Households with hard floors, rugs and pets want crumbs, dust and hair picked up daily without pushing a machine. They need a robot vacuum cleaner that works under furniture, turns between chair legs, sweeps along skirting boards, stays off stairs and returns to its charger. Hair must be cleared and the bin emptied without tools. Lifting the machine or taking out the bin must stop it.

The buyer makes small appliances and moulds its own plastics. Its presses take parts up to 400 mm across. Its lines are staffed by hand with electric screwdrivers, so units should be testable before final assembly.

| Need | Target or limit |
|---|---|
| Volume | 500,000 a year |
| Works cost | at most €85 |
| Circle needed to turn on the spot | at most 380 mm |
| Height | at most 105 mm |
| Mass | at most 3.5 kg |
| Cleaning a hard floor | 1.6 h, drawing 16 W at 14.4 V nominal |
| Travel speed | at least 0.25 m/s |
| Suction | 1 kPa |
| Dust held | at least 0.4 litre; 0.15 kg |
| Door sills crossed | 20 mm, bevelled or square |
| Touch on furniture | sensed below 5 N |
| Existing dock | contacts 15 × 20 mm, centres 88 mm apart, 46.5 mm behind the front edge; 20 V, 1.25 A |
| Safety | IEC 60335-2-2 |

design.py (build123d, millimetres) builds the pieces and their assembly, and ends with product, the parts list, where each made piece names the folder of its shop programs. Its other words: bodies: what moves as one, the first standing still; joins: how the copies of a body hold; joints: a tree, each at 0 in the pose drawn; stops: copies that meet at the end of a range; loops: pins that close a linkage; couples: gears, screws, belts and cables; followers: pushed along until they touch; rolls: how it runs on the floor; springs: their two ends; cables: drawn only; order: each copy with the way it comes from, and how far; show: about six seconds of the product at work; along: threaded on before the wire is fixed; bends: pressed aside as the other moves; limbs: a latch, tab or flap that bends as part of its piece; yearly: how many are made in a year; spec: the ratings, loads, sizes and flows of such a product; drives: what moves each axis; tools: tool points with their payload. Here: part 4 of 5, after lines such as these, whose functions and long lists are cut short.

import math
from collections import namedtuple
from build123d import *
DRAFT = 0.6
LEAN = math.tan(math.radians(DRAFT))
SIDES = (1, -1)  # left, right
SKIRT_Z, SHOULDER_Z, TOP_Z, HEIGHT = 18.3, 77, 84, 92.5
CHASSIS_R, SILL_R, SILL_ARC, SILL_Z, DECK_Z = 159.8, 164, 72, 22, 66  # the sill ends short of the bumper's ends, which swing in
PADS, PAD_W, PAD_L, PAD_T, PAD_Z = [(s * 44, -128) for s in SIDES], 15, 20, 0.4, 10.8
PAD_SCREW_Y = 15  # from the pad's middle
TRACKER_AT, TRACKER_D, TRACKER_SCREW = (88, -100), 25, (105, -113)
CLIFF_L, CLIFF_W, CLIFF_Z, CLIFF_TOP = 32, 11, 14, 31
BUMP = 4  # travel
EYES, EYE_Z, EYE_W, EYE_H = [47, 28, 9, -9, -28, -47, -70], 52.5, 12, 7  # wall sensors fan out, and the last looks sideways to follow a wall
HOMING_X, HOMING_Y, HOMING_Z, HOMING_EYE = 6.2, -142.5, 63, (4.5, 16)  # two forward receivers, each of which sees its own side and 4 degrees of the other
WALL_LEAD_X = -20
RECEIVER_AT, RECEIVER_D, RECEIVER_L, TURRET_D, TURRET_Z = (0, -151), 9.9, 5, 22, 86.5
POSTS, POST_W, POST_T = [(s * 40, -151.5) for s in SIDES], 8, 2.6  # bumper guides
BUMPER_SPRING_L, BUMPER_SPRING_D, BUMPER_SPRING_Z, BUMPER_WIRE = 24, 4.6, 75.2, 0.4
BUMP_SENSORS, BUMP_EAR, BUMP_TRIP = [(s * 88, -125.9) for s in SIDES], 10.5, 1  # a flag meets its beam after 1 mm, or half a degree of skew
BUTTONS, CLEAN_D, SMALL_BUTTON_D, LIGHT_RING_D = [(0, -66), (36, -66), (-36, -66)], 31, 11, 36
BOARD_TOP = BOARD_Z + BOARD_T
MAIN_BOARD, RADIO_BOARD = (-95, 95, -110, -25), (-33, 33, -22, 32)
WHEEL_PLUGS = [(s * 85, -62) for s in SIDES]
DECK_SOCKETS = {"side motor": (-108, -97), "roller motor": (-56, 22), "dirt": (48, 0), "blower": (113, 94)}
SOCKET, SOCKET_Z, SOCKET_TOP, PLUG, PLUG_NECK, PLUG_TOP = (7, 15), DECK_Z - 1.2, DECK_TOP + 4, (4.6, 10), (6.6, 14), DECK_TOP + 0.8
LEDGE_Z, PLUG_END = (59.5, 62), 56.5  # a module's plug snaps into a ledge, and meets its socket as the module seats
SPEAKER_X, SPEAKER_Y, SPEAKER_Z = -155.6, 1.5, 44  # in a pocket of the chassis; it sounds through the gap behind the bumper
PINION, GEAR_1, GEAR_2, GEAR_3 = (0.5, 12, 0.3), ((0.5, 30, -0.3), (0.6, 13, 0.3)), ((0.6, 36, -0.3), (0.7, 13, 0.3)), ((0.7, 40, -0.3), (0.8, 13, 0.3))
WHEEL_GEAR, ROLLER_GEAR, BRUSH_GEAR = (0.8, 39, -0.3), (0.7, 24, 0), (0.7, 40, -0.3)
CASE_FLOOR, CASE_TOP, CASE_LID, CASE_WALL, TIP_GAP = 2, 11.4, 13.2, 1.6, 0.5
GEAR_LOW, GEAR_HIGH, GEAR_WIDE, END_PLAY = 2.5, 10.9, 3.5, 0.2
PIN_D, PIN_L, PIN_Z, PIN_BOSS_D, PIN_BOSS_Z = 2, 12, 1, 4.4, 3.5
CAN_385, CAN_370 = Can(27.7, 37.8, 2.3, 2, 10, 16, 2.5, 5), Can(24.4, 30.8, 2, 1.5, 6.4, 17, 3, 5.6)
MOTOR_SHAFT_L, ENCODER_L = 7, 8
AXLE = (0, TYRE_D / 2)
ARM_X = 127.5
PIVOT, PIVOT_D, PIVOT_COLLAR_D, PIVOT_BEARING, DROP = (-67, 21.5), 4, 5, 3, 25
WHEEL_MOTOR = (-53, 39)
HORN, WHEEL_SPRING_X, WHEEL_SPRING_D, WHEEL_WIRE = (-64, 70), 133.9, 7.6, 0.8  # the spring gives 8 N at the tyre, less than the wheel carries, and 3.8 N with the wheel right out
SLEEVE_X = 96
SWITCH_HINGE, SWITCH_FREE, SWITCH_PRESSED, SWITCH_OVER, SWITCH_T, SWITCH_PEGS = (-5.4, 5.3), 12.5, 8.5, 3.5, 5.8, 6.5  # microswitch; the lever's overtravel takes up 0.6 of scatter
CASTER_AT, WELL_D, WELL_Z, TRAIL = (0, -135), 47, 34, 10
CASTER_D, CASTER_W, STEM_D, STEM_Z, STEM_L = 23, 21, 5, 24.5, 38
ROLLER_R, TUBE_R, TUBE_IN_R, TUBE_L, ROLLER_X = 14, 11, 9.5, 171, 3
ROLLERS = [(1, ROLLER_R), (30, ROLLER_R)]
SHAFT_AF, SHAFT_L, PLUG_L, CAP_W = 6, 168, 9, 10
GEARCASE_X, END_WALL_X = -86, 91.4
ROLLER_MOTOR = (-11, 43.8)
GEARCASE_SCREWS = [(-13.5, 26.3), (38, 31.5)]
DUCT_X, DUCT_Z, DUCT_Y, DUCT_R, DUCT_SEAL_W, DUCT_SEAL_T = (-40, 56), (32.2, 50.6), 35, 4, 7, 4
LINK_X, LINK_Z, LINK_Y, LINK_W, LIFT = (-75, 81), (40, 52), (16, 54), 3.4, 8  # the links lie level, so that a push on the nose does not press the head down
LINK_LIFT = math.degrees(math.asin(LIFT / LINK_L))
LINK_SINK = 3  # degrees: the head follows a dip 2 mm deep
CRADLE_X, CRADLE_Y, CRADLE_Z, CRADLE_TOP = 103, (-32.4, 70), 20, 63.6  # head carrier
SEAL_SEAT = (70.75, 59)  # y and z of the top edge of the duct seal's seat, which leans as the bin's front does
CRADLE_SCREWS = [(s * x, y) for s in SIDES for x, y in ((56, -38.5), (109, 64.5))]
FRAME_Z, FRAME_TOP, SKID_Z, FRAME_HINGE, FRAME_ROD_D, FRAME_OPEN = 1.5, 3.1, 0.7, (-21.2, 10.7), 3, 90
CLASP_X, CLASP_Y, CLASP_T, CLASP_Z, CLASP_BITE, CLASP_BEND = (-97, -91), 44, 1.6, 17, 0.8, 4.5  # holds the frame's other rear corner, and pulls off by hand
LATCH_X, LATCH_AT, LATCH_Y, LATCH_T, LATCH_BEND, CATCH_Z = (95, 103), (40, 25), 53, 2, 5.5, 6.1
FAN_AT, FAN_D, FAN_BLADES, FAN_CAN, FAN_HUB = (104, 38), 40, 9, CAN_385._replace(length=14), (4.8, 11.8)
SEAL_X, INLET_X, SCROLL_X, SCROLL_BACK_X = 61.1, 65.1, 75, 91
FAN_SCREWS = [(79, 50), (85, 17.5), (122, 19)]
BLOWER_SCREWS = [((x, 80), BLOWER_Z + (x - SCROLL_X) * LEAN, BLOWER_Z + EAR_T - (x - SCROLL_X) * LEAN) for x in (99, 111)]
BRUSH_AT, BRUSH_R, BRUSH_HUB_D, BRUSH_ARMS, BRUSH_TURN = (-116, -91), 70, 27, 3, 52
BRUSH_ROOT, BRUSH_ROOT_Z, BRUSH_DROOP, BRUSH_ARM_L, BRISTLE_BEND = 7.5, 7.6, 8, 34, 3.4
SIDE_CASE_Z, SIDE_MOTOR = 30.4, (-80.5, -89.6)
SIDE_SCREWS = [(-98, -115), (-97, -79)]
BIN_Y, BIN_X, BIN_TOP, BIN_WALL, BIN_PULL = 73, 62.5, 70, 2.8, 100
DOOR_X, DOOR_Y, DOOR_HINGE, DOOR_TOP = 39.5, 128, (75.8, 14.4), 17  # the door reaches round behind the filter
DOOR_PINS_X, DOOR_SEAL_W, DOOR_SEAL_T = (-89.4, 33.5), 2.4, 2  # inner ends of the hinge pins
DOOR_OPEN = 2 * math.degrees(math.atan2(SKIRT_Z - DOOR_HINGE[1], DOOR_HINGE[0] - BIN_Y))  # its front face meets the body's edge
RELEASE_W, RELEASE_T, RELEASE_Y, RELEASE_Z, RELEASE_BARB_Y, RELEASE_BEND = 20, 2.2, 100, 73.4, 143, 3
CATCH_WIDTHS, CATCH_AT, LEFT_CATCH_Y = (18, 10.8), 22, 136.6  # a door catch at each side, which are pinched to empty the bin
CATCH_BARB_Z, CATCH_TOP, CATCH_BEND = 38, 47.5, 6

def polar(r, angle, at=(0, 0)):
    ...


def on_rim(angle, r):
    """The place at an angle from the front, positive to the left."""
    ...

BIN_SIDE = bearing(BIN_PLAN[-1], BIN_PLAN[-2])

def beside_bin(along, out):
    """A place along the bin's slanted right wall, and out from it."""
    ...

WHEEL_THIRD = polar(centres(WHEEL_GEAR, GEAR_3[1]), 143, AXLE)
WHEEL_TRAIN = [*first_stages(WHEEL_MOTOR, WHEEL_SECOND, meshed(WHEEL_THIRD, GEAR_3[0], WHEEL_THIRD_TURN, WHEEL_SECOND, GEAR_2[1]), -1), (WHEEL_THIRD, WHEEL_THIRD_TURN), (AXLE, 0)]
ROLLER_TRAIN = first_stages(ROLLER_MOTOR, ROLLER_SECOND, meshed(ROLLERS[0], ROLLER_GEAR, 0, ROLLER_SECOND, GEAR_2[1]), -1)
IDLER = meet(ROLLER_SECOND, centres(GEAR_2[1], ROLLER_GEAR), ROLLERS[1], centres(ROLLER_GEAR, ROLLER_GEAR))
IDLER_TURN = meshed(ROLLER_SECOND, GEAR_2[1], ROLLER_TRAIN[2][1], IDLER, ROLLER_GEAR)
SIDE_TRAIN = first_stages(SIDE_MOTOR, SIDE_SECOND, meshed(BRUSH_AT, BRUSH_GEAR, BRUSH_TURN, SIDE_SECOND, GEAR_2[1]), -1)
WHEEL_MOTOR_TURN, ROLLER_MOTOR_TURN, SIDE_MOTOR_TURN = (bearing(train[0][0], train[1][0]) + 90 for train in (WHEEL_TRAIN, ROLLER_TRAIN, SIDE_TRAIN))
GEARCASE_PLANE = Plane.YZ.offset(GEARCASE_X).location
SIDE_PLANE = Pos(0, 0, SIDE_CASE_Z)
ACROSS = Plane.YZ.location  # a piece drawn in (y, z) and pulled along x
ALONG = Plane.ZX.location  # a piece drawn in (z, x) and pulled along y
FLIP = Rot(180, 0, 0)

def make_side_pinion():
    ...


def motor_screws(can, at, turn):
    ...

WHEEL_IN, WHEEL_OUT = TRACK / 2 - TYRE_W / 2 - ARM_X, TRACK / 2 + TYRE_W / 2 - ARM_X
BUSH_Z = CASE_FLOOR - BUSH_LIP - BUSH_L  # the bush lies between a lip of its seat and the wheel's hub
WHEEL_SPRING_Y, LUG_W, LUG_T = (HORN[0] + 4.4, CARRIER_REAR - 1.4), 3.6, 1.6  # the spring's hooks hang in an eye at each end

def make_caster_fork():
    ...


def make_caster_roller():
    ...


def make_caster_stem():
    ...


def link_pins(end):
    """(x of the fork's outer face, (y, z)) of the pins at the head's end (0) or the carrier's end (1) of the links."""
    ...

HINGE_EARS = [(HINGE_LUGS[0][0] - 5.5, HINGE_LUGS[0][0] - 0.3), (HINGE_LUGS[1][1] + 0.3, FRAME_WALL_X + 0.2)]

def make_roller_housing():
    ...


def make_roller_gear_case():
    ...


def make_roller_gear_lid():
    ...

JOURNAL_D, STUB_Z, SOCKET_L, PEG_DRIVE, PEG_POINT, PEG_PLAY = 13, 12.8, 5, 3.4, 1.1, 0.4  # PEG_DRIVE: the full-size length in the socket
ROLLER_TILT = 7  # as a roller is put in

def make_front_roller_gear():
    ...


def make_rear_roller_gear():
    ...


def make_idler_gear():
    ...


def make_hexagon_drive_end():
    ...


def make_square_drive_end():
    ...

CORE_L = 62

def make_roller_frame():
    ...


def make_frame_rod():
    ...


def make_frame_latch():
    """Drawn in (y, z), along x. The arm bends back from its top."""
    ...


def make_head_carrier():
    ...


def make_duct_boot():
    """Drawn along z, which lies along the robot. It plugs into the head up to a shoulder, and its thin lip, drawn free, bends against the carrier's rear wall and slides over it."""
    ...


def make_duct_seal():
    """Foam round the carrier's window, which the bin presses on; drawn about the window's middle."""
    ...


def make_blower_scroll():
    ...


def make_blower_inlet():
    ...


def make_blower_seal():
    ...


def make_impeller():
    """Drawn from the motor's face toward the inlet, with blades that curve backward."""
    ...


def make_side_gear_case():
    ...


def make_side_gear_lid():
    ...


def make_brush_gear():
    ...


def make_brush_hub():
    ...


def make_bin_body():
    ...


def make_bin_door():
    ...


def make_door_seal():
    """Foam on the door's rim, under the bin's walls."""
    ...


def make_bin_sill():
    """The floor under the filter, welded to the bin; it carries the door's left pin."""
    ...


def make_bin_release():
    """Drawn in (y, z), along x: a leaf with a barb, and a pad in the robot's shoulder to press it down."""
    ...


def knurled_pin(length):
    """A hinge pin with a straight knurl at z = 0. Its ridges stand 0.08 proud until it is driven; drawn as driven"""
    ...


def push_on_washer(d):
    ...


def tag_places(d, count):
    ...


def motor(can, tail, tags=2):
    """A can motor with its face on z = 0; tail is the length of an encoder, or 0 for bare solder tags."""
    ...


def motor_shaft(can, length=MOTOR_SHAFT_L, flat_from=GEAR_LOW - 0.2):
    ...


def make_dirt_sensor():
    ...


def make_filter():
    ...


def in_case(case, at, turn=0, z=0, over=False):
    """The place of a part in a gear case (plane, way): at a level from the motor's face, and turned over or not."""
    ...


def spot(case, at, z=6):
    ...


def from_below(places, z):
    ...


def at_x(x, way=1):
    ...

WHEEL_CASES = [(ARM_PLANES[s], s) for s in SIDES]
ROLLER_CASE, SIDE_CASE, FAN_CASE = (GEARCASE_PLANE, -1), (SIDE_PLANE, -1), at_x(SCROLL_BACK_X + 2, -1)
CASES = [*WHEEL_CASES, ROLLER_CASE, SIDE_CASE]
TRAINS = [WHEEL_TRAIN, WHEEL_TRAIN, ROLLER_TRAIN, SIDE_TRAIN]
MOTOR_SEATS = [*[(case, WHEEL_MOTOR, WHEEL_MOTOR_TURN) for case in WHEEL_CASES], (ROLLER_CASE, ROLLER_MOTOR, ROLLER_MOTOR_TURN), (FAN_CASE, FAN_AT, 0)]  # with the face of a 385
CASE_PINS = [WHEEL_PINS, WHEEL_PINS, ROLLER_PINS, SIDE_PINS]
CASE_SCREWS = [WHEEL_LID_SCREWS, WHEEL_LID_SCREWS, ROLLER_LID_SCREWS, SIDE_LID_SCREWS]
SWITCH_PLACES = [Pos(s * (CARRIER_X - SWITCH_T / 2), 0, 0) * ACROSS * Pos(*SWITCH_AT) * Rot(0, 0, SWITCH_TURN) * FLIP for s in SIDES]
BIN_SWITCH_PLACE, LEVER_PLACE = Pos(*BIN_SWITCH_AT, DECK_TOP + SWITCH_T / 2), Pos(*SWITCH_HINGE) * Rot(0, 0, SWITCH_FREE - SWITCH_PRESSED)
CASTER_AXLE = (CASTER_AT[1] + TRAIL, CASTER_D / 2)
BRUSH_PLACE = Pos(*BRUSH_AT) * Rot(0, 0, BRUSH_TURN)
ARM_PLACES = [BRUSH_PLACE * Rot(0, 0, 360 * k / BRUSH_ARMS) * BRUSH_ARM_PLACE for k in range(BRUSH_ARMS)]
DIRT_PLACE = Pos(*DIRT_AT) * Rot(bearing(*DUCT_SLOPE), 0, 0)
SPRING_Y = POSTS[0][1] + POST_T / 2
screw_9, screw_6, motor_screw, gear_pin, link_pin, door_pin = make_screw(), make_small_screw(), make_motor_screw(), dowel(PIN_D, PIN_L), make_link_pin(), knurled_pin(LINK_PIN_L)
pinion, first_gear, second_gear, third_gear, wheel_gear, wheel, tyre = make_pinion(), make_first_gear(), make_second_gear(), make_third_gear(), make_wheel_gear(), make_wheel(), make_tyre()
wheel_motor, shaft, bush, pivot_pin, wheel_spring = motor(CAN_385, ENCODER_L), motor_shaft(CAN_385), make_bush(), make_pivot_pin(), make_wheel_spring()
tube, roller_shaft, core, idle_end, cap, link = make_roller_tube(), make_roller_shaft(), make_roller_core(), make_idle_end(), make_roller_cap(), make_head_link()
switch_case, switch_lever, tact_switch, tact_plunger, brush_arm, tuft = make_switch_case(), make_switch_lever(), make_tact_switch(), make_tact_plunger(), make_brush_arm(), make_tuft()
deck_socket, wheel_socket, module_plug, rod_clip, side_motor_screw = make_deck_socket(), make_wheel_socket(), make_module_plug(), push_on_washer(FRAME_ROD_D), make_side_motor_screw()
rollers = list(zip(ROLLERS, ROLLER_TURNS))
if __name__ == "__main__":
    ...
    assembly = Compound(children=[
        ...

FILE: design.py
        *[in_case(case, PIVOT, 0, SLEEVE_X - ARM_X - 0.1) * pivot_pin for case in WHEEL_CASES],  # Pivot pin
        *[Pos(s * WHEEL_SPRING_X, WHEEL_SPRING_Y[0], HORN[1]) * Rot(-90, 0, 0) * wheel_spring for s in SIDES],  # Wheel spring
        *[place * switch_case for place in SWITCH_PLACES],  # Drop switch
        *[place * LEVER_PLACE * switch_lever for place in SWITCH_PLACES],  # Drop switch lever
        *[in_case(case, WHEEL_MOTOR, WHEEL_MOTOR_TURN) * wheel_motor for case in WHEEL_CASES],  # Wheel motor
        *[in_case(case, *WHEEL_TRAIN[0]) * shaft for case in WHEEL_CASES],  # Wheel motor shaft
        *[in_case(case, *WHEEL_TRAIN[3]) * third_gear for case in WHEEL_CASES],  # Third gear
        *[in_case(case, AXLE) * wheel_gear for case in WHEEL_CASES],  # Wheel gear
        *[in_case(case, AXLE, 0, BUSH_Z) * bush for case in WHEEL_CASES],  # Axle bush
        *[in_case(case, AXLE) * wheel for case in WHEEL_CASES],  # Wheel
        *[in_case(case, AXLE) * tyre for case in WHEEL_CASES],  # Tyre
        *[in_case(case, AXLE, 0, WHEEL_IN + 2.6, True) * screw_9 for case in WHEEL_CASES],  # Wheel screw

        *[in_case(case, *train[0]) * pinion for case, train in zip(CASES[:3], TRAINS)],  # Pinion
        *[in_case(case, *train[1]) * first_gear for case, train in zip(CASES, TRAINS)],  # First gear
        *[in_case(case, *train[2], GEAR_LOW + GEAR_HIGH, True) * second_gear for case, train in zip(CASES, TRAINS)],  # Second gear
        *[in_case(case, at, 0, PIN_Z) * gear_pin for case, pins in zip(CASES, CASE_PINS) for at in pins],  # Gear pin
        *[in_case(case, at, 0, CASE_FLOOR) * motor_screw for case, centre, turn in MOTOR_SEATS for at in motor_screws(CAN_385, centre, turn)],  # Motor screw
        *[in_case(case, at, 0, CASE_LID) * screw_6 for case, places in zip(CASES, CASE_SCREWS) for at in places],  # Lid screw

        Pos(*CASTER_AT) * make_caster_fork(),  # Caster fork-1
        Pos(*CASTER_AT, STEM_Z) * make_caster_stem(),  # Caster stem-1
        ACROSS * Pos(*CASTER_AXLE) * make_caster_roller(),  # Caster roller-1
        ACROSS * Pos(*CASTER_AXLE, 14) * FLIP * knurled_pin(28),  # Caster axle-1

        Location() * make_head_carrier(),  # Head carrier-1
        *[place * screw_9 for place in from_below(CRADLE_SCREWS, CRADLE_Z)],  # Head screw
        ALONG * make_duct_boot(),  # Duct boot-1
        Pos(sum(DUCT_X) / 2, SEAL_SEAT[0] - (SEAL_SEAT[1] - sum(DUCT_Z) / 2) * LEAN, sum(DUCT_Z) / 2) * Rot(-DRAFT, 0, 0) * ALONG * make_duct_seal(),  # Duct seal-1
        *[in_case(at_x(x), (LINK_Y[0], z)) * link for x in LINK_X for z in LINK_Z],  # Head link
        *[in_case(at_x(x, -math.copysign(1, x)), at) * link_pin for end in (0, 1) for x, at in link_pins(end)],  # Link pin
        Location() * make_roller_housing(),  # Roller housing-1
        DIRT_PLACE * make_dirt_sensor(),  # Dirt sensor-1
        GEARCASE_PLANE * make_roller_gear_case(),  # Roller gear case-1
        GEARCASE_PLANE * make_roller_gear_lid(),  # Roller gear lid-1
        *[in_case(ROLLER_CASE, at, 0, CASE_FLOOR) * screw_9 for at in GEARCASE_SCREWS],  # Gear case screw
        in_case(ROLLER_CASE, ROLLER_MOTOR, ROLLER_MOTOR_TURN) * motor(CAN_385, 0),  # Roller motor-1
        in_case(ROLLER_CASE, *ROLLER_TRAIN[0]) * shaft,  # Roller motor shaft-1
        in_case(ROLLER_CASE, *rollers[0]) * make_front_roller_gear(),  # Front roller gear-1
        in_case(ROLLER_CASE, *rollers[1]) * make_rear_roller_gear(),  # Rear roller gear-1
        in_case(ROLLER_CASE, IDLER, IDLER_TURN) * make_idler_gear(),  # Idler gear-1
        in_case(at_x(ROLLER_X), ROLLERS[0], -22) * tube,  # Front roller tube-1
        in_case(at_x(ROLLER_X, -1), ROLLERS[1], 18) * tube,  # Rear roller tube-1
        in_case(at_x(ROLLER_X - TUBE_L / 2, -1), *rollers[0]) * make_hexagon_drive_end(),  # Hexagon drive end-1
        in_case(at_x(ROLLER_X - TUBE_L / 2, -1), *rollers[1]) * make_square_drive_end(),  # Square drive end-1
        *[in_case(at_x(ROLLER_X + TUBE_L / 2), *roller) * idle_end for roller in rollers],  # Idle end
        *[in_case(at_x(ROLLER_X), *roller) * roller_shaft for roller in rollers],  # Roller shaft
        *[in_case(at_x(ROLLER_X, s), *roller, TUBE_L / 2 - PLUG_L - CORE_L) * core for roller in rollers for s in SIDES],  # Roller core
        *[in_case(at_x(END_WALL_X), at) * cap for at in ROLLERS],  # Roller cap
        Location() * make_roller_frame(),  # Roller frame-1
        ACROSS * Pos(*FRAME_HINGE) * make_frame_rod(),  # Frame rod-1
        *[in_case(at_x(x, way), FRAME_HINGE) * rod_clip for x, way in ((HINGE_EARS[0][0], -1), (HINGE_EARS[1][1], 1))],  # Rod clip
        ACROSS * make_frame_latch(),  # Frame latch-1
        in_case(at_x(LATCH_X[1] - 1.6), LATCH_AT) * screw_6,  # Latch screw-1

        ACROSS * make_blower_scroll(),  # Blower scroll-1
        ACROSS * make_blower_inlet(),  # Blower inlet-1
        Pos(SEAL_X, 0, 0) * ACROSS * make_blower_seal(),  # Blower seal-1
        in_case(FAN_CASE, FAN_AT) * make_impeller(),  # Impeller-1
        in_case(FAN_CASE, FAN_AT) * motor(FAN_CAN, 0, 4),  # Blower motor-1
        in_case(FAN_CASE, FAN_AT) * motor_shaft(FAN_CAN, FAN_HUB[1] + 1.7, FAN_HUB[0]),  # Blower motor shaft-1
        in_case(FAN_CASE, FAN_AT, 0, FAN_HUB[1]) * push_on_washer(FAN_CAN.shaft),  # Impeller clip-1
        *[in_case(at_x(SCROLL_X - 2, -1), at) * screw_6 for at in FAN_SCREWS],  # Scroll screw
        *[Pos(*at, z) * FLIP * screw_9 for at, z, _ in BLOWER_SCREWS],  # Blower screw

        SIDE_PLANE * make_side_gear_case(),  # Side gear case-1
        SIDE_PLANE * make_side_gear_lid(),  # Side gear lid-1
        *[place * screw_9 for place in from_below(SIDE_SCREWS, SIDE_CASE_Z - CASE_FLOOR)],  # Side drive screw
        in_case(SIDE_CASE, SIDE_MOTOR, SIDE_MOTOR_TURN) * motor(CAN_370, 0),  # Side motor-1
        in_case(SIDE_CASE, *SIDE_TRAIN[0]) * motor_shaft(CAN_370),  # Side motor shaft-1
        in_case(SIDE_CASE, *SIDE_TRAIN[0]) * make_side_pinion(),  # Side pinion-1
        *[in_case(SIDE_CASE, at, 0, CASE_FLOOR) * side_motor_screw for at in motor_screws(CAN_370, SIDE_MOTOR, SIDE_MOTOR_TURN)],  # Side motor screw
        in_case(SIDE_CASE, BRUSH_AT, BRUSH_TURN) * make_brush_gear(),  # Brush gear-1
        BRUSH_PLACE * make_brush_hub(),  # Brush hub-1
        *[place * brush_arm for place in ARM_PLACES],  # Brush arm
        *[place * Pos(BRUSH_ARM_L, 0, 0) * ACROSS * tuft for place in ARM_PLACES],  # Bristle tuft

        Location() * make_bin_body(),  # Bin body-1
        Location() * make_bin_door(),  # Bin door-1
        Pos(0, 0, DOOR_TOP) * make_door_seal(),  # Door seal-1
        *[in_case(at_x(x, math.copysign(1, x)), DOOR_HINGE) * door_pin for x in DOOR_PINS_X],  # Door pin
        Location() * make_bin_sill(),  # Bin sill-1
        Location() * make_filter(),  # Filter-1
        ACROSS * make_bin_release(),  # Bin release-1
        Pos(0, RELEASE_Y, RELEASE_Z + RELEASE_T) * screw_9,  # Release screw-1
    ])


# ---------------------------------------------------------------- product

X, Y, Z, LEFT, RIGHT, FRONT, REAR, UP, DOWN = [1, 0, 0], [0, 1, 0], [0, 0, 1], [1, 0, 0], [-1, 0, 0], [0, -1, 0], [0, 1, 0], [0, 0, 1], [0, 0, -1]
CHARCOAL, BLACK, GREY, WHITE, GREEN = "#3b3c3e plastic", "#1c1c1e plastic", "#7d8187 plastic", "#e9e6dc plastic", "#6fd02a plastic"
DRIVES = ["left wheel", "right wheel", "roller", "side brush"]
MOTORS = [("Wheel motor-1", "Wheel motor shaft-1"), ("Wheel motor-2", "Wheel motor shaft-2"), ("Roller motor-1", "Roller motor shaft-1"), ("Side motor-1", "Side motor shaft-1")]
HOUSED_IN = ["left arm", "right arm", "head", "chassis"]
PINIONS = ["Pinion-1", "Pinion-2", "Pinion-3", "Side pinion-1"]
MOTOR_SCREWS = [[f"Motor screw-{n}", f"Motor screw-{n + 1}"] for n in (1, 3, 5)] + [["Side motor screw-1", "Side motor screw-2"]]
CASE_NAMES = ["Left wheel arm-1", "Right wheel arm-1", "Roller gear case-1", "Side gear case-1"]
GEAR_PINS, LID_SCREW_NUMBERS = [(1, 2, 3), (4, 5, 6), (7, 8, 9), (10, 11)], [(1, 2, 3), (4, 5, 6), (7, 8, 9), (10, 11)]
WHEELS = [(1, "left", "Left", 1), (2, "right", "Right", -1)]
TACT_TRAVEL = 0.25
SPEAKER = "small loudspeaker 28 x 5, 8 ohm, 0.5 W"


def copies(name, *numbers):
    return [f"{name}-{n}" for n in numbers]


def first(name, count):
    return copies(name, *range(1, count + 1))


def made(material, finish, *names, **more):
    return {name: {"folder": name.lower().replace(" ", "_"), "material": material, "finish": finish, **more} for name in names}


def bought(what, material, finish, grams, *names, **more):
    return {name: {"bought": what, "material": material, "finish": finish, "grams": grams, **more} for name in names}


def bought_motor(name, can, what, grams, shaft_grams=0.3):
    threads = [{"male": False, "d": can.thread, "pitch": {2.5: 0.45, 3: 0.5}[can.thread], "from": [*at, 0], "to": [*at, -5]} for at in motor_screws(can, (0, 0), 0)]
    what += ", D-cut shaft"
    return {**bought(what, "steel", "zinc steel", grams, name, threads=threads), **bought(what, "steel", "steel", shaft_grams, name + " shaft")}


def standard(what, finish, *names):
    return {name: {"bought": what, "finish": finish} for name in names}


def hinge(name, on, at, axis, **more):
    return {"name": name, "type": "hinge", "on": on, "moves": name, "at": list(at), "axis": axis, **more}


def slide(name, on, at, axis, travel, **more):
    return {"name": name, "type": "slide", "on": on, "moves": name, "at": list(at), "axis": axis, "range": [0, travel], **more}


def mesh(follows, drive, follower, driver, between):
    return {"follows": follows, "drive": drive, "ratio": -driver[1] / follower[1], "between": between}


def put(names, way, travel, **more):
    return {"put": [names] if isinstance(names, str) else list(names), "from": way, "travel": travel, **more}


def group(name, base, *steps):
    return {"group": name, "steps": [{"put": [base] if isinstance(base, str) else list(base)}, *steps]}


def back(way):
    return [-v for v in way]


def gear_case_steps(k, out, lid, *gears):
    """Motor, pins, gears and lid go into gear case k."""
    pinion, screws = put(PINIONS[k], out, 20), put(MOTOR_SCREWS[k], out, 20)
    if CASES[k] is SIDE_CASE:  # its pinion is wider than the motor's boss, and is pressed on in the case, with an anvil under the shaft's tail
        drive = [put(MOTORS[k], back(out), 45), screws, pinion]
    else:
        drive = [group(f"{DRIVES[k]} motor", MOTORS[k], pinion), put(f"@{DRIVES[k]} motor", back(out), 45), screws]
    return [*drive, put(copies("Gear pin", *GEAR_PINS[k]), out, 20), *[put(gear, out, 30) for gear in (f"First gear-{k + 1}", *gears)], put(lid, out, 15), put(copies("Lid screw", *LID_SCREW_NUMBERS[k]), out, 15)]


def wheel_module_steps(n, side, Side, s):
    out = [s, 0, 0]
    return [group(f"{side} tyred wheel", f"Wheel-{n}", {"put": [f"Tyre-{n}"], "in_place": "poured"}),  # injected round the wheel in a second mould
            group(f"{side} arm", f"{Side} wheel arm-1", put(f"Axle bush-{n}", back(out), 25),
                  *gear_case_steps(n - 1, out, f"{Side} arm lid-1", f"Third gear-{n}", f"Second gear-{n}", f"Wheel gear-{n}"), put(f"@{side} tyred wheel", back(out), 55), put(f"Wheel screw-{n}", back(out), 15)),
            group(f"{side} wheel module", f"{Side} wheel carrier-1", put(f"Module plug-{4 + n}", DOWN, 20), put(f"@{side} arm", out, 70), put(f"Pivot pin-{n}", back(out), 55),
                  {"put": [f"Wheel spring-{n}"], "in_place": "threaded"},  # stretched, and hooked into its two eyes
                  put([f"Drop switch-{n}", f"Drop switch lever-{n}"], back(out), 30))]


def roller_steps(n, name, end):
    tilt = {"at": [GEARCASE_X - PEG_DRIVE / 2, *ROLLERS[n - 1]], "axis": Y, "angle": ROLLER_TILT}
    return [group(f"{name.lower()} roller", f"Roller shaft-{n}", put(f"Roller core-{2 * n - 1}", LEFT, 80), put(f"Roller core-{2 * n}", RIGHT, 80), put(f"{name} roller tube-1", LEFT, 180),
                  put(f"{end} drive end-1", RIGHT, 15), put(f"Idle end-{n}", LEFT, 15), put(f"Roller cap-{n}", LEFT, 12)),
            {"put": [f"@{name.lower()} roller"], "turn": tilt, "path": [[6, 0, -0.8], [0, 0, -45]]}]


def lead(d, *stations, finish="black rubber"):
    return {"d": d, "finish": finish, "through": [[body, list(at), list(way)] for body, at, way in stations]}


def cores(d, across, *stations, tags=None, count=2):
    """Single cores side by side. tags: (body, the places of a motor's tags, their way)."""
    def beside(at, way, k):
        along = Vector(way).normalized()
        return Vector(at) + (Vector(across) - along * along.dot(Vector(across))).normalized() * 1.1 * d * ((count - 1) / 2 - k)

    return [lead(d, *([(tags[0], tags[1][k], tags[2])] if tags else []), *[(body, beside(at, way, k), way) for body, at, way in stations], finish=f"{colour} rubber")
            for k, colour in enumerate(("red", "black", "blue", "yellow")[:count])]


def motor_tags(case, at, turn, can, count=2):
    return [(in_case(case, at, turn) * Pos(*tag, -can.length - 3.4)).position for tag in tag_places(can.d, count)]


def into_plug(name):
    return C, (*DECK_SOCKETS[name], PLUG_END), UP


def from_socket(name):
    return C, (*DECK_SOCKETS[name], SOCKET_TOP), UP


def on_side(s, *stations):
    return [(body, (s * x, y, z), (s * u, v, w)) for body, (x, y, z), (u, v, w) in stations]


PLUG_Z = BOARD_TOP + 2.2
C = "chassis"
SIDE_PLUGS_Y = {"cliff": -74.5, "side motor": DECK_SOCKETS["side motor"][1], "tracker": -96}
FRONT_PLUGS_X = {"bump": 78, "cliff": 49, "dock": 31, "forward": 15, "receiver": 0, "wall": -15}
REAR_PLUGS_X = {"speaker": -68, "roller motor": -50, "bin": -39, "dirt": 48, "blower": 74}
SIDE_EDGE, FRONT_EDGE, REAR_EDGE = MAIN_BOARD[1] - 1, MAIN_BOARD[2] + 1, MAIN_BOARD[3] - 1

product = {
    "name": "Robot vacuum cleaner",
    "yearly": 500000,
    "pieces": {
        **made("ABS", CHARCOAL, "Bottom cover", "Top cover", "Bumper", "Bumper strip"),
        **made("ABS", BLACK, "Chassis", "Head carrier", "Roller housing", "Blower scroll", "Blower inlet"),
        **made("PC-ABS", BLACK, "Left wheel arm", "Right wheel arm", "Left arm lid", "Right arm lid"),
        **made("PC", GREY, "Left wheel carrier", "Right wheel carrier"),
        **made("ABS", "#c6c8cc plastic", "Faceplate", "Clean button", "Small button"),
        **made("ABS", "#2a2b2e plastic", "Wheel"),
        **made("PC", "#303034 plastic", "Roller frame"),
        **made("PC", "#0c0a12 plastic", "Bumper window", "Receiver lens"),
        **made("PC", "clear", "Light guide"),
        **made("PC", "#48494b plastic", "Bin body", "Bin door", "Bin sill"),
        **made("acetal (POM)", WHITE, "Pinion", "Side pinion", "Second gear", "Wheel gear"),
        **made("PA6", WHITE, "First gear", "Third gear", "Front roller gear", "Rear roller gear", "Idler gear", "Brush gear"),
        **made("acetal (POM)", BLACK, "Caster fork", "Head link", "Bin release", "Impeller", "Roller gear case", "Roller gear lid"),
        **made("acetal (POM)", GREY, "Roller cap", "Side gear case", "Side gear lid"),
        **made("acetal (POM)", GREEN, "Frame latch", "Brush hub"),
        **made("PA6", "#38393c plastic", "Caster roller"),
        **made("PC-ABS", GREY, "Hexagon drive end", "Square drive end", "Idle end"),
        **made("TPE", "#55585e rubber", "Tyre"),
        **made("TPE", "#3d3a38 rubber", "Brush arm", "Duct boot"),
        **made("TPE", "#0e7d3c rubber", "Front roller tube", folder="roller_tube"),
        **made("TPE", "#8cdc3c rubber", "Rear roller tube", folder="roller_tube"),
        **made("foam", "dark grey foam", "Roller core", "Blower seal", "Duct seal", "Door seal"),
        **made("cold-heading steel C10C", "zinc steel", "Pivot pin", "Caster stem"),
        **made("free-cutting steel 11SMnPb30", "zinc steel", "Roller shaft"),
        **made("stainless steel 304", "stainless steel", "Frame rod"),
        **made("spring steel", "blackened steel", "Wheel spring", "Bumper spring"),
        **made("brass C260", "nickel", "Charging pad"),
        **made("FR4", "green", "Main board", "Radio board"),
        **standard("TAPPING 2.9x9.5", "blackened steel", "Cover screw", "Top screw", "Tracker screw", "Board screw", "Carrier screw", "Wheel screw", "Head screw", "Gear case screw", "Blower screw",
                   "Side drive screw", "Release screw"),
        **standard("TAPPING 2.2x6.5", "blackened steel", "Pad screw", "Sensor screw", "Radio screw", "Strip screw", "Lid screw", "Latch screw", "Scroll screw"),
        **standard("ISO7045 M2.5x5", "zinc steel", "Motor screw"),  # with a patch of thread locker
        **standard("ISO7045 M3x5", "zinc steel", "Side motor screw"),
        **standard("ISO2338 2x12", "steel", "Gear pin"),
        **standard("FOOT 16x8", "black rubber", "Buffer"),
        **bought("hinge pin 3 x 10, knurled at one end", "steel", "zinc steel", 0.55, "Door pin"),
        **bought("pointed hinge pin 3 x 10 with a flat head, knurled under it", "steel", "zinc steel", 0.7, "Link pin"),
        **bought("hinge pin 3 x 28, knurled at one end", "steel", "zinc steel", 1.55, "Caster axle"),
        **bought("sintered bronze bush 8 x 12 x 8", "sintered bronze", "bronze", 3.4, "Axle bush"),
        **bought("push-on retaining washer for a 3 mm shaft", "spring steel", "blackened steel", 0.06, "Rod clip"),
        **bought("push-on retaining washer for a 2.3 mm shaft", "spring steel", "blackened steel", 0.05, "Impeller clip"),
        **bought_motor("Wheel motor", CAN_385, "brushed DC motor 385, 12 V, 9500 rpm, with 8-count Hall encoder", 82),
        **bought_motor("Roller motor", CAN_385, "brushed DC motor 385, 12 V, 16000 rpm", 75),
        **bought_motor("Side motor", CAN_370, "brushed DC motor 370, 12 V, 7000 rpm", 51),
        **bought_motor("Blower motor", FAN_CAN, "brushless DC motor 28 x 14 with driver, 14.4 V, 12 W, 18000 rpm", 42, 0.5),
        **bought("lithium-ion battery pack 4S 14.4 V 1800 mAh 26 Wh with protection board and thermistor", "ABS", "#b5d36a plastic", 230, "Battery"),
        **bought("battery blade connector, 5-way, 7 A", "PBT", BLACK, 3, "Battery contacts"),
        **bought("blind-mate socket, panel mount, 2 x 4 at 2 mm, 3 A, keyed", "PA6", WHITE, 0.9, "Deck socket"),
        **bought("blind-mate socket, surface mount, 2 x 4 at 2 mm, 3 A, keyed", "PA6", WHITE, 0.7, "Wheel socket"),
        **bought("blind-mate plug, floating panel mount, 2 x 4 at 2 mm, 3 A, keyed", "PA6", WHITE, 1, "Module plug"),
        **bought("board-to-board socket, right-angle, surface mount, 4-way at 2 mm, 2 A", "PA6", BLACK, 0.2, "Radio socket"),
        **bought("board-to-board pin header, right-angle, surface mount, 4-way at 2 mm, 2 A", "PA6", BLACK, 0.2, "Radio plug"),
        **bought("subminiature microswitch with lever, 13 x 6, 3 A", "PBT", BLACK, 0.5, "Drop switch", "Bin switch"),
        **bought("subminiature microswitch with lever, 13 x 6, 3 A", "stainless steel 301", "stainless steel", 0.1, "Drop switch lever", "Bin switch lever"),
        **bought("tactile switch 6 x 6 x 7.3, surface mount, square head, 1.6 N", "PA6", BLACK, 0.25, "Tact switch"),
        **bought("tactile switch 6 x 6 x 7.3, surface mount, square head, 1.6 N", "POM", GREY, 0.06, "Tact plunger"),
        **bought("infrared cliff sensor, emitter and detector in one housing, 3.3 V", "PC", "#5c5e61 plastic", 5, "Cliff sensor"),
        **bought("optical flow sensor module with lens and LEDs, 3.3 V", "PC", "#111112 plastic", 9, "Floor tracker"),
        **bought("slotted photo-interrupter, 3 mm gap, 3.3 V", "PC", BLACK, 1, "Bump sensor"),
        **bought("infrared proximity sensor strip, seven pairs with a scanning I2C converter, 3.3 V", "PC", BLACK, 10, "Wall sensors"),
        **bought("infrared receiver 38 kHz in a round holder, 3.3 V", "PC", BLACK, 1, "Dock receiver", "Forward receiver"),
        **bought("piezo disc sensor 15 mm", "brass", "brass", 0.6, "Dirt sensor"),
        **bought(SPEAKER, "zinc steel", "zinc steel", 5.2, "Speaker basket"),
        **bought(SPEAKER, "paper or polyester film", "black", 0.16, "Speaker cone", flexible=True),
        **bought(SPEAKER, "grey board", "grey", 0.08, "Speaker gasket"),
        **bought(SPEAKER, "epoxy board with solder pads", "green", 0.03, "Speaker terminals"),
        **bought("pleated high-efficiency air filter cartridge 52 x 49 x 14", "PP", "#6f7073 plastic", 14, "Filter"),
        **bought("nylon bristle tuft 2.4 x 35", "PA6", "#45413e plastic", 0.15, "Bristle tuft"),
    },
    "bodies": {
        "chassis": ["Chassis-1"],
        "bumper": ["Bumper-1", "Bumper window-1", "Bumper strip-1", *first("Strip screw", 10), "Wall sensors-1", "Receiver lens-1", "Dock receiver-1"],
        **{f"{side} arm": [f"{Side} wheel arm-1", f"{Side} arm lid-1", f"Wheel motor-{n}", f"Axle bush-{n}", f"Pivot pin-{n}", *MOTOR_SCREWS[n - 1],
                           *copies("Gear pin", *GEAR_PINS[n - 1]), *copies("Lid screw", *LID_SCREW_NUMBERS[n - 1])] for n, side, Side, _ in WHEELS},
        **{f"{side} wheel": [f"{name}-{n}" for name in ("Wheel", "Tyre", "Wheel gear", "Wheel screw")] for n, side, _, _ in WHEELS},
        **{f"{side} wheel third gear": [f"Third gear-{n}"] for n, side, _, _ in WHEELS},
        **{f"{side} drop switch": [f"Drop switch lever-{n}"] for n, side, _, _ in WHEELS},
        **{f"{name} rotor": [MOTORS[k][1], PINIONS[k]] for k, name in enumerate(DRIVES)},
        **{f"{name} {stage.lower()} gear": [f"{stage} gear-{k + 1}"] for k, name in enumerate(DRIVES) for stage in ("First", "Second")},
        "caster": ["Caster fork-1", "Caster stem-1", "Caster axle-1"],
        "caster roller": ["Caster roller-1"],
        "head lift": ["Head link-1"],
        **{f"head link {n}": [f"Head link-{n}"] for n in (2, 3, 4)},
        "head": ["Roller housing-1", "Duct boot-1", "Dirt sensor-1", "Roller gear case-1", "Roller gear lid-1", "Roller motor-1", "Frame latch-1", "Latch screw-1", *first("Link pin", 4), *first("Gear case screw", 2),
                 *first("Roller cap", 2), *MOTOR_SCREWS[2], *copies("Gear pin", *GEAR_PINS[2]), *copies("Lid screw", *LID_SCREW_NUMBERS[2])],
        "front roller": ["Front roller gear-1", "Front roller tube-1", "Hexagon drive end-1", "Idle end-1", "Roller shaft-1", "Roller core-1", "Roller core-2"],
        "rear roller": ["Rear roller gear-1", "Rear roller tube-1", "Square drive end-1", "Idle end-2", "Roller shaft-2", "Roller core-3", "Roller core-4"],
        "idler": ["Idler gear-1"],
        "roller frame": ["Roller frame-1", "Frame rod-1", *first("Rod clip", 2)],
        "blower": ["Blower motor shaft-1", "Impeller-1", "Impeller clip-1"],
        "side brush": ["Brush gear-1", "Brush hub-1", *first("Brush arm", 3), *first("Bristle tuft", 3)],
        "bin": ["Bin body-1", "Bin sill-1", "Filter-1", "Bin release-1", "Release screw-1"],
        "bin door": ["Bin door-1", "Door seal-1", *first("Door pin", 2)],
        "bin switch": ["Bin switch lever-1"],
        "clean button": ["Clean button-1", "Tact plunger-1"],
        "spot button": ["Small button-1", "Tact plunger-2"],
        "dock button": ["Small button-2", "Tact plunger-3"],
    },
    "joins": [
        ["Faceplate-1", "Top cover-1", "snap"], ["Caster stem-1", "Chassis-1", "snap"], ["Brush hub-1", "Brush gear-1", "snap"], *[[name, "Chassis-1", "snap"] for name in first("Cliff sensor", 4) + first("Deck socket", 4)],
        *[[plug, socket, "press"] for plug, socket in zip(first("Module plug", 6), first("Deck socket", 4) + first("Wheel socket", 2))], ["Radio plug-1", "Radio socket-1", "press"],  # plugged in
        *[[f"Module plug-{n}", carrier, "snap"] for n, carrier in ((2, "Head carrier-1"), (3, "Head carrier-1"), (5, "Left wheel carrier-1"), (6, "Right wheel carrier-1"))],
        *[[pin, case, "press"] for case, numbers in zip(CASE_NAMES, GEAR_PINS) for pin in copies("Gear pin", *numbers)],
        *[[name, "Chassis-1", "glue"] for name in ("Speaker gasket-1", *first("Buffer", 2), *first("Forward receiver", 2))],
        ["Radio socket-1", "Main board-1", "solder"], ["Radio plug-1", "Radio board-1", "solder"],
        ["Bin switch-1", "Chassis-1", "press"], ["Battery contacts-1", "Main board-1", "solder"], *[[name, "Main board-1", "solder"] for name in first("Tact switch", 3) + first("Wheel socket", 2)],
        *[[cap, plunger, "press"] for cap, plunger in zip(["Clean button-1", *first("Small button", 2)], first("Tact plunger", 3))],
        *[[name, "Bumper-1", "glue"] for name in ("Bumper window-1", "Wall sensors-1", "Receiver lens-1")], ["Dock receiver-1", "Receiver lens-1", "glue"],
        *[join for n, _, Side, _ in WHEELS for join in ([f"Axle bush-{n}", f"{Side} wheel arm-1", "press"], [f"Pivot pin-{n}", f"{Side} wheel arm-1", "press"],
                                                        [f"Tyre-{n}", f"Wheel-{n}", "overmould"], [f"Drop switch-{n}", f"{Side} wheel carrier-1", "press"])],
        *[[pinion, shaft, "press"] for pinion, (_, shaft) in zip(PINIONS, MOTORS)], *[[name, "Blower motor shaft-1", "press"] for name in ("Impeller-1", "Impeller clip-1")], *[[pin, "Caster fork-1", "press"] for pin in ("Caster stem-1", "Caster axle-1")],
        *[[f"Link pin-{n}", "Roller housing-1" if n < 5 else "Head carrier-1", "press"] for n in range(1, 9)], *[["Frame rod-1", name, "press"] for name in first("Rod clip", 2)],
        ["Dirt sensor-1", "Roller housing-1", "glue"], ["Duct boot-1", "Roller housing-1", "press"], ["Duct seal-1", "Head carrier-1", "glue"], ["Blower seal-1", "Blower inlet-1", "glue"],
        *[[end, other, "press"] for n, tube, drive in ((1, "Front", "Hexagon"), (2, "Rear", "Square")) for end in (f"{drive} drive end-1", f"Idle end-{n}") for other in (f"Roller shaft-{n}", f"{tube} roller tube-1")],
        *[join for n in (1, 2, 3) for join in ([f"Brush arm-{n}", "Brush hub-1", "press"], [f"Bristle tuft-{n}", f"Brush arm-{n}", "press"])],
        *[[f"Roller core-{n}", f"Roller shaft-{(n + 1) // 2}", "press"] for n in range(1, 5)], ["Bin sill-1", "Bin body-1", "weld"], ["Filter-1", "Bin body-1", "snap"],
        ["Door seal-1", "Bin door-1", "glue"], *[[name, "Bin door-1", "press"] for name in first("Door pin", 2)],
    ],
    "joints": [
        *[joint for (n, side, _, s), case in zip(WHEELS, WHEEL_CASES) for joint in (
            hinge(f"{side} arm", C, spot(case, PIVOT, -15), RIGHT, range=[0, DROP], lifted=True),
            hinge(f"{side} wheel", f"{side} arm", spot(case, AXLE, -2), X),
            hinge(f"{side} wheel third gear", f"{side} arm", spot(case, WHEEL_THIRD), X),
            hinge(f"{side} drop switch", C, (SWITCH_PLACES[n - 1] * LEVER_PLACE).position, RIGHT, range=[-SWITCH_OVER, SWITCH_PRESSED]))],
        *[hinge(f"{name} {part}", on, spot(case, at), Z if case is SIDE_CASE else X)
          for name, on, case, train in zip(DRIVES, HOUSED_IN, CASES, TRAINS) for part, (at, _) in zip(("rotor", "first gear", "second gear"), train)],
        hinge("caster", C, (*CASTER_AT, STEM_Z + 4), Z),
        hinge("caster roller", "caster", (0, *CASTER_AXLE), X),
        hinge("head lift", C, (LINK_X[0], LINK_Y[1], LINK_Z[0]), RIGHT, range=[-LINK_SINK, LINK_LIFT], lifted=True, holds_by="load"),  # it rides on the floor
        hinge("head", "head lift", (LINK_X[0], LINK_Y[0], LINK_Z[0]), X),
        *[hinge(f"head link {n}", C, (x, LINK_Y[1], z), RIGHT) for n, (x, z) in enumerate([(x, z) for x in LINK_X for z in LINK_Z], 1) if n > 1],
        hinge("front roller", "head", (ROLLER_X, *ROLLERS[0]), X),
        hinge("rear roller", "head", (ROLLER_X, *ROLLERS[1]), X),
        hinge("idler", "head", spot(ROLLER_CASE, IDLER), X),
        hinge("roller frame", "head", (ROLLER_X, *FRAME_HINGE), RIGHT, range=[0, FRAME_OPEN], after={"frame latch": LATCH_BEND, "frame clasp": CLASP_BEND}, lifted=True, holds_by=["Frame latch-1", "Roller frame-1"]),
        hinge("blower", C, spot(FAN_CASE, FAN_AT), RIGHT),
        hinge("side brush", C, spot(SIDE_CASE, BRUSH_AT), Z),
        slide("bumper", C, (0, POSTS[0][1], BUMPER_SPRING_Z), REAR, BUMP),  # struck on a flank it skews about the far guide, and trips that side's sensor alone
        slide("bin", C, (-18, 105, SKIRT_Z), REAR, BIN_PULL, comes_out=True, after={"bin release": RELEASE_BEND}, holds_by=["Bin release-1", "Top cover-1"]),
        hinge("bin door", "bin", (-28, *DOOR_HINGE), RIGHT, range=[0, DOOR_OPEN], after={"bin release": RELEASE_BEND, "bin": BIN_PULL, "right door catch": CATCH_BEND, "left door catch": CATCH_BEND},
              lifted=True, holds_by=["Bin door-1", "Bin body-1"]),
        hinge("bin switch", C, (BIN_SWITCH_PLACE * LEVER_PLACE).position, Z, range=[-SWITCH_OVER, SWITCH_PRESSED]),
        *[slide(f"{name} button", C, (*at, TOP_Z - 6), DOWN, TACT_TRAVEL) for name, at in zip(("clean", "spot", "dock"), BUTTONS)],
    ],
    "loops": [{"between": [f"head link {n}", "head"], "at": [x, LINK_Y[0], z], "axis": X} for n, (x, z) in enumerate([(x, z) for x in LINK_X for z in LINK_Z], 1) if n > 1],

    "limbs": [
        {"name": "frame latch", "of": "Frame latch-1", "box": [[LATCH_Y - 3, 2, LATCH_X[0] - 1], [59, 27, LATCH_X[1]]], "at": [98, LATCH_Y + LATCH_T / 2, 28], "axis": X, "range": [0, LATCH_BEND]},
        {"name": "frame clasp", "of": "Roller frame-1", "box": [[CLASP_X[0] - 1, CLASP_Y - 2, FRAME_TOP + 0.5], [CLASP_X[1] + 1, CLASP_Y + CLASP_T + 0.4, CLASP_Z + 6]],
         "at": [sum(CLASP_X) / 2, CLASP_Y + CLASP_T / 2, FRAME_TOP], "axis": RIGHT, "range": [0, CLASP_BEND]},
        {"name": "bin release", "of": "Bin release-1", "box": [[RELEASE_Y + 6, 72, -11], [165, 83, 11]], "at": [0, RELEASE_Y + 6, RELEASE_Z + RELEASE_T / 2], "axis": RIGHT, "range": [0, RELEASE_BEND]},
        {"name": "right door catch", "of": "Bin door-1", "box": [[-109, 84, DOOR_TOP + 0.5], [-96, 106, CATCH_TOP + 1]], "at": [*beside_bin(CATCH_AT, -4), DOOR_TOP], "axis": [*polar(1, BIN_SIDE), 0], "range": [0, CATCH_BEND]},
        {"name": "left door catch", "of": "Bin door-1", "box": [[BIN_X - 6, LEFT_CATCH_Y - 6, DOOR_TOP + 0.5], [BIN_X, LEFT_CATCH_Y + 6, CATCH_TOP + 1]], "at": [BIN_X - 4, LEFT_CATCH_Y, DOOR_TOP], "axis": FRONT, "range": [0, CATCH_BEND]},
    ],
    "stops": [
        *[{"joint": f"{side} arm", "at": at, "between": [f"{Side} wheel arm-1", f"{Side} wheel carrier-1"]} for _, side, Side, _ in WHEELS for at in (0, DROP)],
        {"joint": "head lift", "at": -LINK_SINK, "between": ["Head link-2", "Head carrier-1"]},
        {"joint": "head lift", "at": LINK_LIFT, "between": ["Roller housing-1", "Head carrier-1"]},
        {"joint": "roller frame", "at": FRAME_OPEN, "between": ["Roller frame-1", "Roller housing-1"]},
        {"joint": "bumper", "at": 0, "between": ["Bumper-1", "Top cover-1"]},
        {"joint": "bumper", "at": BUMP, "between": ["Bumper-1", "Chassis-1"]},
        {"joint": "bin door", "at": DOOR_OPEN, "between": ["Bin door-1", "Bin body-1"]},
    ],
    "couples": [
        *[couple for n, side, _, _ in WHEELS for couple in (
            mesh(f"{side} wheel third gear", f"{side} wheel", GEAR_3[1], WHEEL_GEAR, [f"Third gear-{n}", f"Wheel gear-{n}"]),
            mesh(f"{side} wheel second gear", f"{side} wheel third gear", GEAR_2[1], GEAR_3[0], [f"Second gear-{n}", f"Third gear-{n}"]))],
        mesh("roller second gear", "front roller", GEAR_2[1], ROLLER_GEAR, ["Second gear-3", "Front roller gear-1"]),
        mesh("idler", "roller second gear", ROLLER_GEAR, GEAR_2[1], ["Idler gear-1", "Second gear-3"]),
        mesh("rear roller", "idler", ROLLER_GEAR, ROLLER_GEAR, ["Rear roller gear-1", "Idler gear-1"]),
        mesh("side brush second gear", "side brush", GEAR_2[1], BRUSH_GEAR, ["Second gear-4", "Brush gear-1"]),
        *[couple for n, name in enumerate(DRIVES, 1) for couple in (
            mesh(f"{name} first gear", f"{name} second gear", GEAR_1[1], GEAR_2[0], [f"First gear-{n}", f"Second gear-{n}"]),
            mesh(f"{name} rotor", f"{name} first gear", PINION, GEAR_1[0], [PINIONS[n - 1], f"First gear-{n}"]))],
    ],
    "followers": [{"joint": f"{side} drop switch", "between": [f"Drop switch lever-{n}", f"{Side} wheel arm-1"], "toward": 1} for n, side, Side, _ in WHEELS]
                 + [{"joint": "bin switch", "between": ["Bin switch lever-1", "Bin body-1"], "toward": 1}],
    "bends": [[name, "Bumper-1"] for name in first("Buffer", 2)],
    "springs": [
        *[{"copy": f"Wheel spring-{n}", "from": [f"{side} arm", [s * WHEEL_SPRING_X, WHEEL_SPRING_Y[0], HORN[1]]], "to": [C, [s * WHEEL_SPRING_X, WHEEL_SPRING_Y[1], HORN[1]]]} for n, side, _, s in WHEELS],
        *[{"copy": f"Bumper spring-{n}", "from": ["bumper", [x, SPRING_Y, BUMPER_SPRING_Z]], "to": [C, [x, SPRING_Y + BUMPER_SPRING_L, BUMPER_SPRING_Z]]} for n, (x, _) in enumerate(POSTS, 1)],
    ],
    "rolls": {"along": FRONT, "wheels": [["left wheel", "Tyre-1"], ["right wheel", "Tyre-2"], ["caster roller", "Caster roller-1"]]},
    # Ratios: wheels 63.9, rollers 12.8, side brush 21.3. The drivers limit the wheel motors to 1.4 A, the roller motor to 2 A, the side motor to 0.6 A.
    # Wheels, rollers, brush and impeller are driven by hexagons, squares and flats; the wheels' screws carry no torque.
    "drives": [
        *[{"joint": f"{side} wheel", "by": list(MOTORS[n - 1]), "rated": 0.35, "peak": 0.65, "speed": 480} for n, side, _, _ in WHEELS],
        {"joint": "front roller", "by": list(MOTORS[2]), "rated": 0.07, "peak": 0.13, "speed": 6600},
        {"joint": "side brush", "by": list(MOTORS[3]), "rated": 0.035, "peak": 0.13, "speed": 1700},
        {"joint": "blower", "by": ["Blower motor-1", "Blower motor shaft-1"], "rated": 0.005, "peak": 0.012, "speed": 108000},
    ],
    "tools": [{"on": "Bin body-1", "at": [-25, 110, 35], "payload_kg": 0.15}],
    # Rails: VBAT 14.4 V, 7 A from the battery through its protection board, the blade contacts and a fuse (all drives at their limits take 6.3 A); DOCK 20 V, 1.25 A from the pads through a diode to the charger;
    # 3.3 V, 0.6 A from a step-down converter on VBAT. Asleep, only the controller has 3.3 V: transistors switch off sensors, encoders, radio and blower, and the pack gives 0.15 mA.
    # For shipping the controller shuts the pack down over its bus; the dock wakes it.
    # Each wheel motor: a DRV8871 bridge, one six-core lead with its encoder, in one plug with the two cores of the drop switch.
    # Roller and side motors: two cores and a DRV8870 each, whose shunt the controller reads; on a jam it backs the brush off, and then stops.
    # Blower: switched VBAT, ground, speed and tacho. Cliff, bump and dirt sensors, tracker, bin switch and three dock receivers: controller inputs, a lead each. Wall sensors: I2C. Loudspeaker: amplifier.
    # Head and wheel modules carry plugs that meet their sockets as they seat. Blower and side drive are plugged into their open bays first, on slack leads.
    # The Clean button, the drop switches and the bin switch stop all drives through the controller; there is no brake and no separate stop button.
    "cables": [
        *[cable for _, side, _, s in WHEELS for cable in (
            lead(3, *on_side(s, (f"{side} arm", (ARM_X - CAN_385.length - ENCODER_L, *WHEEL_MOTOR), RIGHT), (C, (63, -50, 35), RIGHT), (C, (52, -51, 45), UP), (C, (63, -53, 55), LEFT),
                             (C, (WHEEL_PLUGS[0][0], WHEEL_PLUGS[0][1] + 1, PLUG_END - 1.4), (1, -0.7, 0)))),
            *[lead(1, *on_side(s, (C, (SWITCH_PLACES[0] * Pos(tag, -5, 0)).position, (-0.6, 0.8, 0.1)), (C, (96, -37.5 + tag / 4, 64), (-0.6, 0.1, -0.8)), (C, (91, -44 + tag / 3, 57), (-0.3, -0.9, -0.2)),
                               (C, (WHEEL_PLUGS[0][0] + pin, WHEEL_PLUGS[0][1] + 5, PLUG_END + 0.6), FRONT)), finish="blue rubber") for tag, pin in ((-5.1, 1.6), (0, 0.4))],
            lead(1.8, *on_side(s, (C, (*on_rim(63.2, 163), CLIFF_TOP), UP), (C, (*on_rim(63.2, 162), 63), UP), (C, (137, SIDE_PLUGS_Y["cliff"], 72.5), RIGHT), (C, (SIDE_EDGE, SIDE_PLUGS_Y["cliff"], PLUG_Z), RIGHT)), finish="yellow rubber"),
            lead(1.8, *on_side(s, (C, (*on_rim(15.5, 154.6), CLIFF_TOP), UP), (C, (47, -133, 56), (0.1, 0.7, 0.7)), (C, (FRONT_PLUGS_X["cliff"], FRONT_EDGE, PLUG_Z), REAR)), finish="orange rubber"),
            lead(1.4, *on_side(s, (C, (PADS[0][0] - 6.5, PADS[0][1] + PAD_SCREW_Y, SILL_Z), UP), (C, (FRONT_PLUGS_X["dock"], -119, 63), UP), (C, (FRONT_PLUGS_X["dock"], FRONT_EDGE, PLUG_Z), REAR)), finish="red rubber" if s > 0 else "black rubber"),
            lead(1.6, *on_side(s, (C, (BUMP_SENSORS[0][0] - 4, BUMP_SENSORS[0][1] + 2.5, 74), REAR), (C, (FRONT_PLUGS_X["bump"], FRONT_EDGE, PLUG_Z), REAR)), finish="white rubber"),
            lead(1.4, (C, (s * HOMING_X, HOMING_Y, HOMING_Z), REAR), (C, (s * HOMING_X, -132, 66), (0.1, 1, 0.4)), (C, (FRONT_PLUGS_X["forward"] + s, FRONT_EDGE, PLUG_Z), REAR), finish="grey rubber"))],
        # The bumper's two leads hang in loops in the front tub, long enough to be plugged in before it goes on.
        lead(2.4, ("bumper", (WALL_LEAD_X, -168.4, EYE_Z), REAR), (C, (WALL_LEAD_X, -152, EYE_Z), REAR), (C, (-32, -140, 48), (-1, 0, -0.3)), (C, (-46, -140, 42), RIGHT), (C, (-57, -129, 42), REAR), (C, (-46, -118, 42), LEFT), (C, (-25, -124, 47), (1, -0.3, 0.5)),
             (C, (FRONT_PLUGS_X["wall"], -127, 62), UP), (C, (FRONT_PLUGS_X["wall"], FRONT_EDGE, PLUG_Z), REAR)),
        lead(1.4, ("bumper", (*RECEIVER_AT, TURRET_Z - RECEIVER_L), DOWN), (C, (0, -143, 74), REAR), (C, (0, -126, 60), DOWN), (C, (0, -116, 42), REAR), (C, (0, -104, 52), UP), (C, (0, -114, 62), FRONT),
             (C, (0, -120, 68), UP), (C, (FRONT_PLUGS_X["receiver"], FRONT_EDGE, PLUG_Z), REAR), finish="white rubber"),
        lead(2, (C, (*TRACKER_AT, 32), UP), (C, (84, -98, 46), UP), (C, (92, -101, 61), (0.6, -0.1, 0.8)), (C, (97.3, -102.5, 68.8), (0.6, -0.1, 0.8)), (C, (108, -110, 74.5), (1, -0.2, 0)), (C, (115, -103, PLUG_Z), REAR),
             (C, (108, SIDE_PLUGS_Y["tracker"], PLUG_Z), RIGHT), (C, (SIDE_EDGE, SIDE_PLUGS_Y["tracker"], PLUG_Z), RIGHT)),
        *cores(1.1, (0.3, 1, 0), (C, (-106, -86.5, 61), (-1, 0, -0.5)), (C, (-122, -88, 48), DOWN), (C, (-115, -93, 37), (1, -0.4, 0)), (C, (-108, -97, 45), UP), into_plug("side motor"),
               tags=(C, motor_tags(SIDE_CASE, SIDE_MOTOR, SIDE_MOTOR_TURN, CAN_370), RIGHT)),
        *cores(1.1, Y, from_socket("side motor"), (C, (-SIDE_EDGE, SIDE_PLUGS_Y["side motor"], PLUG_Z), LEFT)),
        *cores(1.5, (0.2, 0.2, 1), ("head", (-24, -21, 46), LEFT), (C, (-10, -12, 50), REAR), (C, (-24, -2, 51), RIGHT), (C, (-46, 10, 49), (-0.7, 0.7, 0)), into_plug("roller motor"),
               tags=("head", motor_tags(ROLLER_CASE, ROLLER_MOTOR, ROLLER_MOTOR_TURN, CAN_385), LEFT)),
        *cores(1.5, X, from_socket("roller motor"), (C, (-54, 10, 77.5), FRONT), (C, (REAR_PLUGS_X["roller motor"], REAR_EDGE, PLUG_Z), FRONT)),
        *cores(1, (1, 0, 0.5), ("head", (DIRT_PLACE * Pos(4.8, 0, 0.6)).position, (0, -0.8, 0.6)), ("head", (42, -8, 44), FRONT), (C, (52, -24, 48), LEFT), (C, (63, -12, 49), REAR), (C, (56, 0, 50), RIGHT), into_plug("dirt")),
        *cores(1, X, from_socket("dirt"), (C, (DECK_SOCKETS["dirt"][0], -8, 77), FRONT), (C, (REAR_PLUGS_X["dirt"], REAR_EDGE, PLUG_Z), FRONT)),
        *cores(1, X, (C, (-18, 51, 75), (-0.8, -0.6, 0)), (C, (REAR_PLUGS_X["bin"], 24, 73), FRONT), (C, (REAR_PLUGS_X["bin"], REAR_EDGE, PLUG_Z), FRONT),
               tags=(C, [(BIN_SWITCH_PLACE * Pos(tag, -5, 0)).position for tag in (0, -5.1)], (-0.2, -0.9, 0.4))),
        *cores(1.3, X, (C, (119, 94, 36), FRONT), (C, (120, 72, 35), FRONT), (C, (120, 64, 43), UP), (C, (120, 72, 51), REAR), (C, (118, 86, 51), (-0.3, 1, 0)), into_plug("blower"),
               tags=(C, motor_tags(FAN_CASE, FAN_AT, 0, FAN_CAN, 4), LEFT), count=4),
        *cores(1.3, X, from_socket("blower"), (C, (110, 86, 77), (-0.5, -0.85, 0)), (C, (84, 40, 73), (-0.3, -0.95, 0)), (C, (REAR_PLUGS_X["blower"], REAR_EDGE, PLUG_Z), FRONT), count=4),
        *cores(1, (0.7, 0.7, 0), (C, (SPEAKER_X + 4.4, SPEAKER_Y, SPEAKER_Z + 9.6), UP), (C, (SPEAKER_X + 3.6, SPEAKER_Y, DECK_Z), UP), (C, (-149, 16, 72), REAR), (C, (-145, 46, 72), (0.3, 1, 0)), (C, (-124, 53, 72), LEFT),
              (C, (-88, 40, 72), (0.7, -0.7, 0)), (C, (REAR_PLUGS_X["speaker"], REAR_EDGE, PLUG_Z), FRONT)),
    ],
    "order": [
        {"put": ["Chassis-1"]},
        put(first("Cliff sensor", 4), DOWN, 25), put(first("Charging pad", 2), DOWN, 20), put(first("Pad screw", 2), DOWN, 20), put("Floor tracker-1", DOWN, 25), put("Tracker screw-1", DOWN, 20),
        put([f"Speaker {part}-1" for part in ("basket", "cone", "gasket", "terminals")], DOWN, 50), put(first("Bump sensor", 2), UP, 15), put(first("Sensor screw", 2), UP, 20),
        put(first("Deck socket", 4), DOWN, 15), put(["Bin switch-1", "Bin switch lever-1"], UP, 12), put(first("Forward receiver", 2), UP, 15), put(first("Buffer", 2), FRONT, 15),
        group("main board", "Main board-1", put(["Battery contacts-1", *first("Wheel socket", 2)], DOWN, 10), put("Radio socket-1", UP, 10),
              *[put([f"Tact switch-{n}", f"Tact plunger-{n}"], UP, 10) for n in (1, 2, 3)], put(["Clean button-1", *first("Small button", 2)], UP, 10)),
        put("@main board", UP, 30), group("radio", "Radio board-1", put("Radio plug-1", UP, 10)), {"put": ["@radio"], "path": [[0, 5, 0], [0, 0, 15]]},
        put("Light guide-1", UP, 15), put(first("Board screw", 6) + first("Radio screw", 2), UP, 25),
        put("Top cover-1", UP, 75), put(first("Top screw", 8), UP, 20), put(first("Bumper spring", 2), UP, 15),
        group("bumper", "Bumper-1", put("Bumper window-1", FRONT, 140), put("Wall sensors-1", [0.2, 0.98, 0], 180), put("Receiver lens-1", UP, 10), put("Dock receiver-1", DOWN, 70)),
        put("@bumper", UP, 70), put("Bumper strip-1", DOWN, 15), put(first("Strip screw", 10), DOWN, 20), put("Faceplate-1", UP, 25),
        group("roller drive", "Roller gear case-1", *gear_case_steps(2, RIGHT, "Roller gear lid-1", ["Front roller gear-1", "Idler gear-1"], "Rear roller gear-1", "Second gear-3")),
        group("head", "Roller housing-1", put("Dirt sensor-1", [0, -0.77, 0.64], 30), put(first("Head link", 4), REAR, 50), put(copies("Link pin", 1, 2), RIGHT, 25), put(copies("Link pin", 3, 4), LEFT, 30),
              put("@roller drive", RIGHT, 50), put(first("Gear case screw", 2), RIGHT, 25), *roller_steps(1, "Front", "Hexagon"), *roller_steps(2, "Rear", "Square"),
              put("Roller frame-1", DOWN, 20), put("Frame rod-1", LEFT, 210), put("Rod clip-1", RIGHT, 16), put("Rod clip-2", LEFT, 14), put("Frame latch-1", LEFT, 15), put("Latch screw-1", LEFT, 12), put("Duct boot-1", REAR, 30)),
        group("head module", "Head carrier-1", put(copies("Module plug", 2, 3), DOWN, 55), put("@head", DOWN, 50), put(copies("Link pin", 5, 6), RIGHT, 50), put(copies("Link pin", 7, 8), LEFT, 45), put("Duct seal-1", REAR, 10)),
        put("@head module", DOWN, 70), put(first("Head screw", 4), DOWN, 35),
        group("blower", "Blower scroll-1", put(["Blower motor-1", "Blower motor shaft-1"], LEFT, 40), put(copies("Motor screw", 7, 8), RIGHT, 30), put("Impeller-1", RIGHT, 20), put("Impeller clip-1", RIGHT, 12), put("Blower inlet-1", RIGHT, 10),
              put(first("Scroll screw", 3), RIGHT, 20), put("Blower seal-1", RIGHT, 10)),
        put("Module plug-4", DOWN, 15), put("@blower", DOWN, 70), put(first("Blower screw", 2), DOWN, 35),
        *[step for wheel in WHEELS for step in (*wheel_module_steps(*wheel), put(f"@{wheel[1]} wheel module", DOWN, 80))], put(first("Carrier screw", 6), DOWN, 30),
        group("side drive", "Side gear case-1", *gear_case_steps(3, DOWN, "Side gear lid-1", "Brush gear-1", "Second gear-4")), put("Module plug-1", DOWN, 15), put("@side drive", DOWN, 65), put(first("Side drive screw", 2), DOWN, 40),
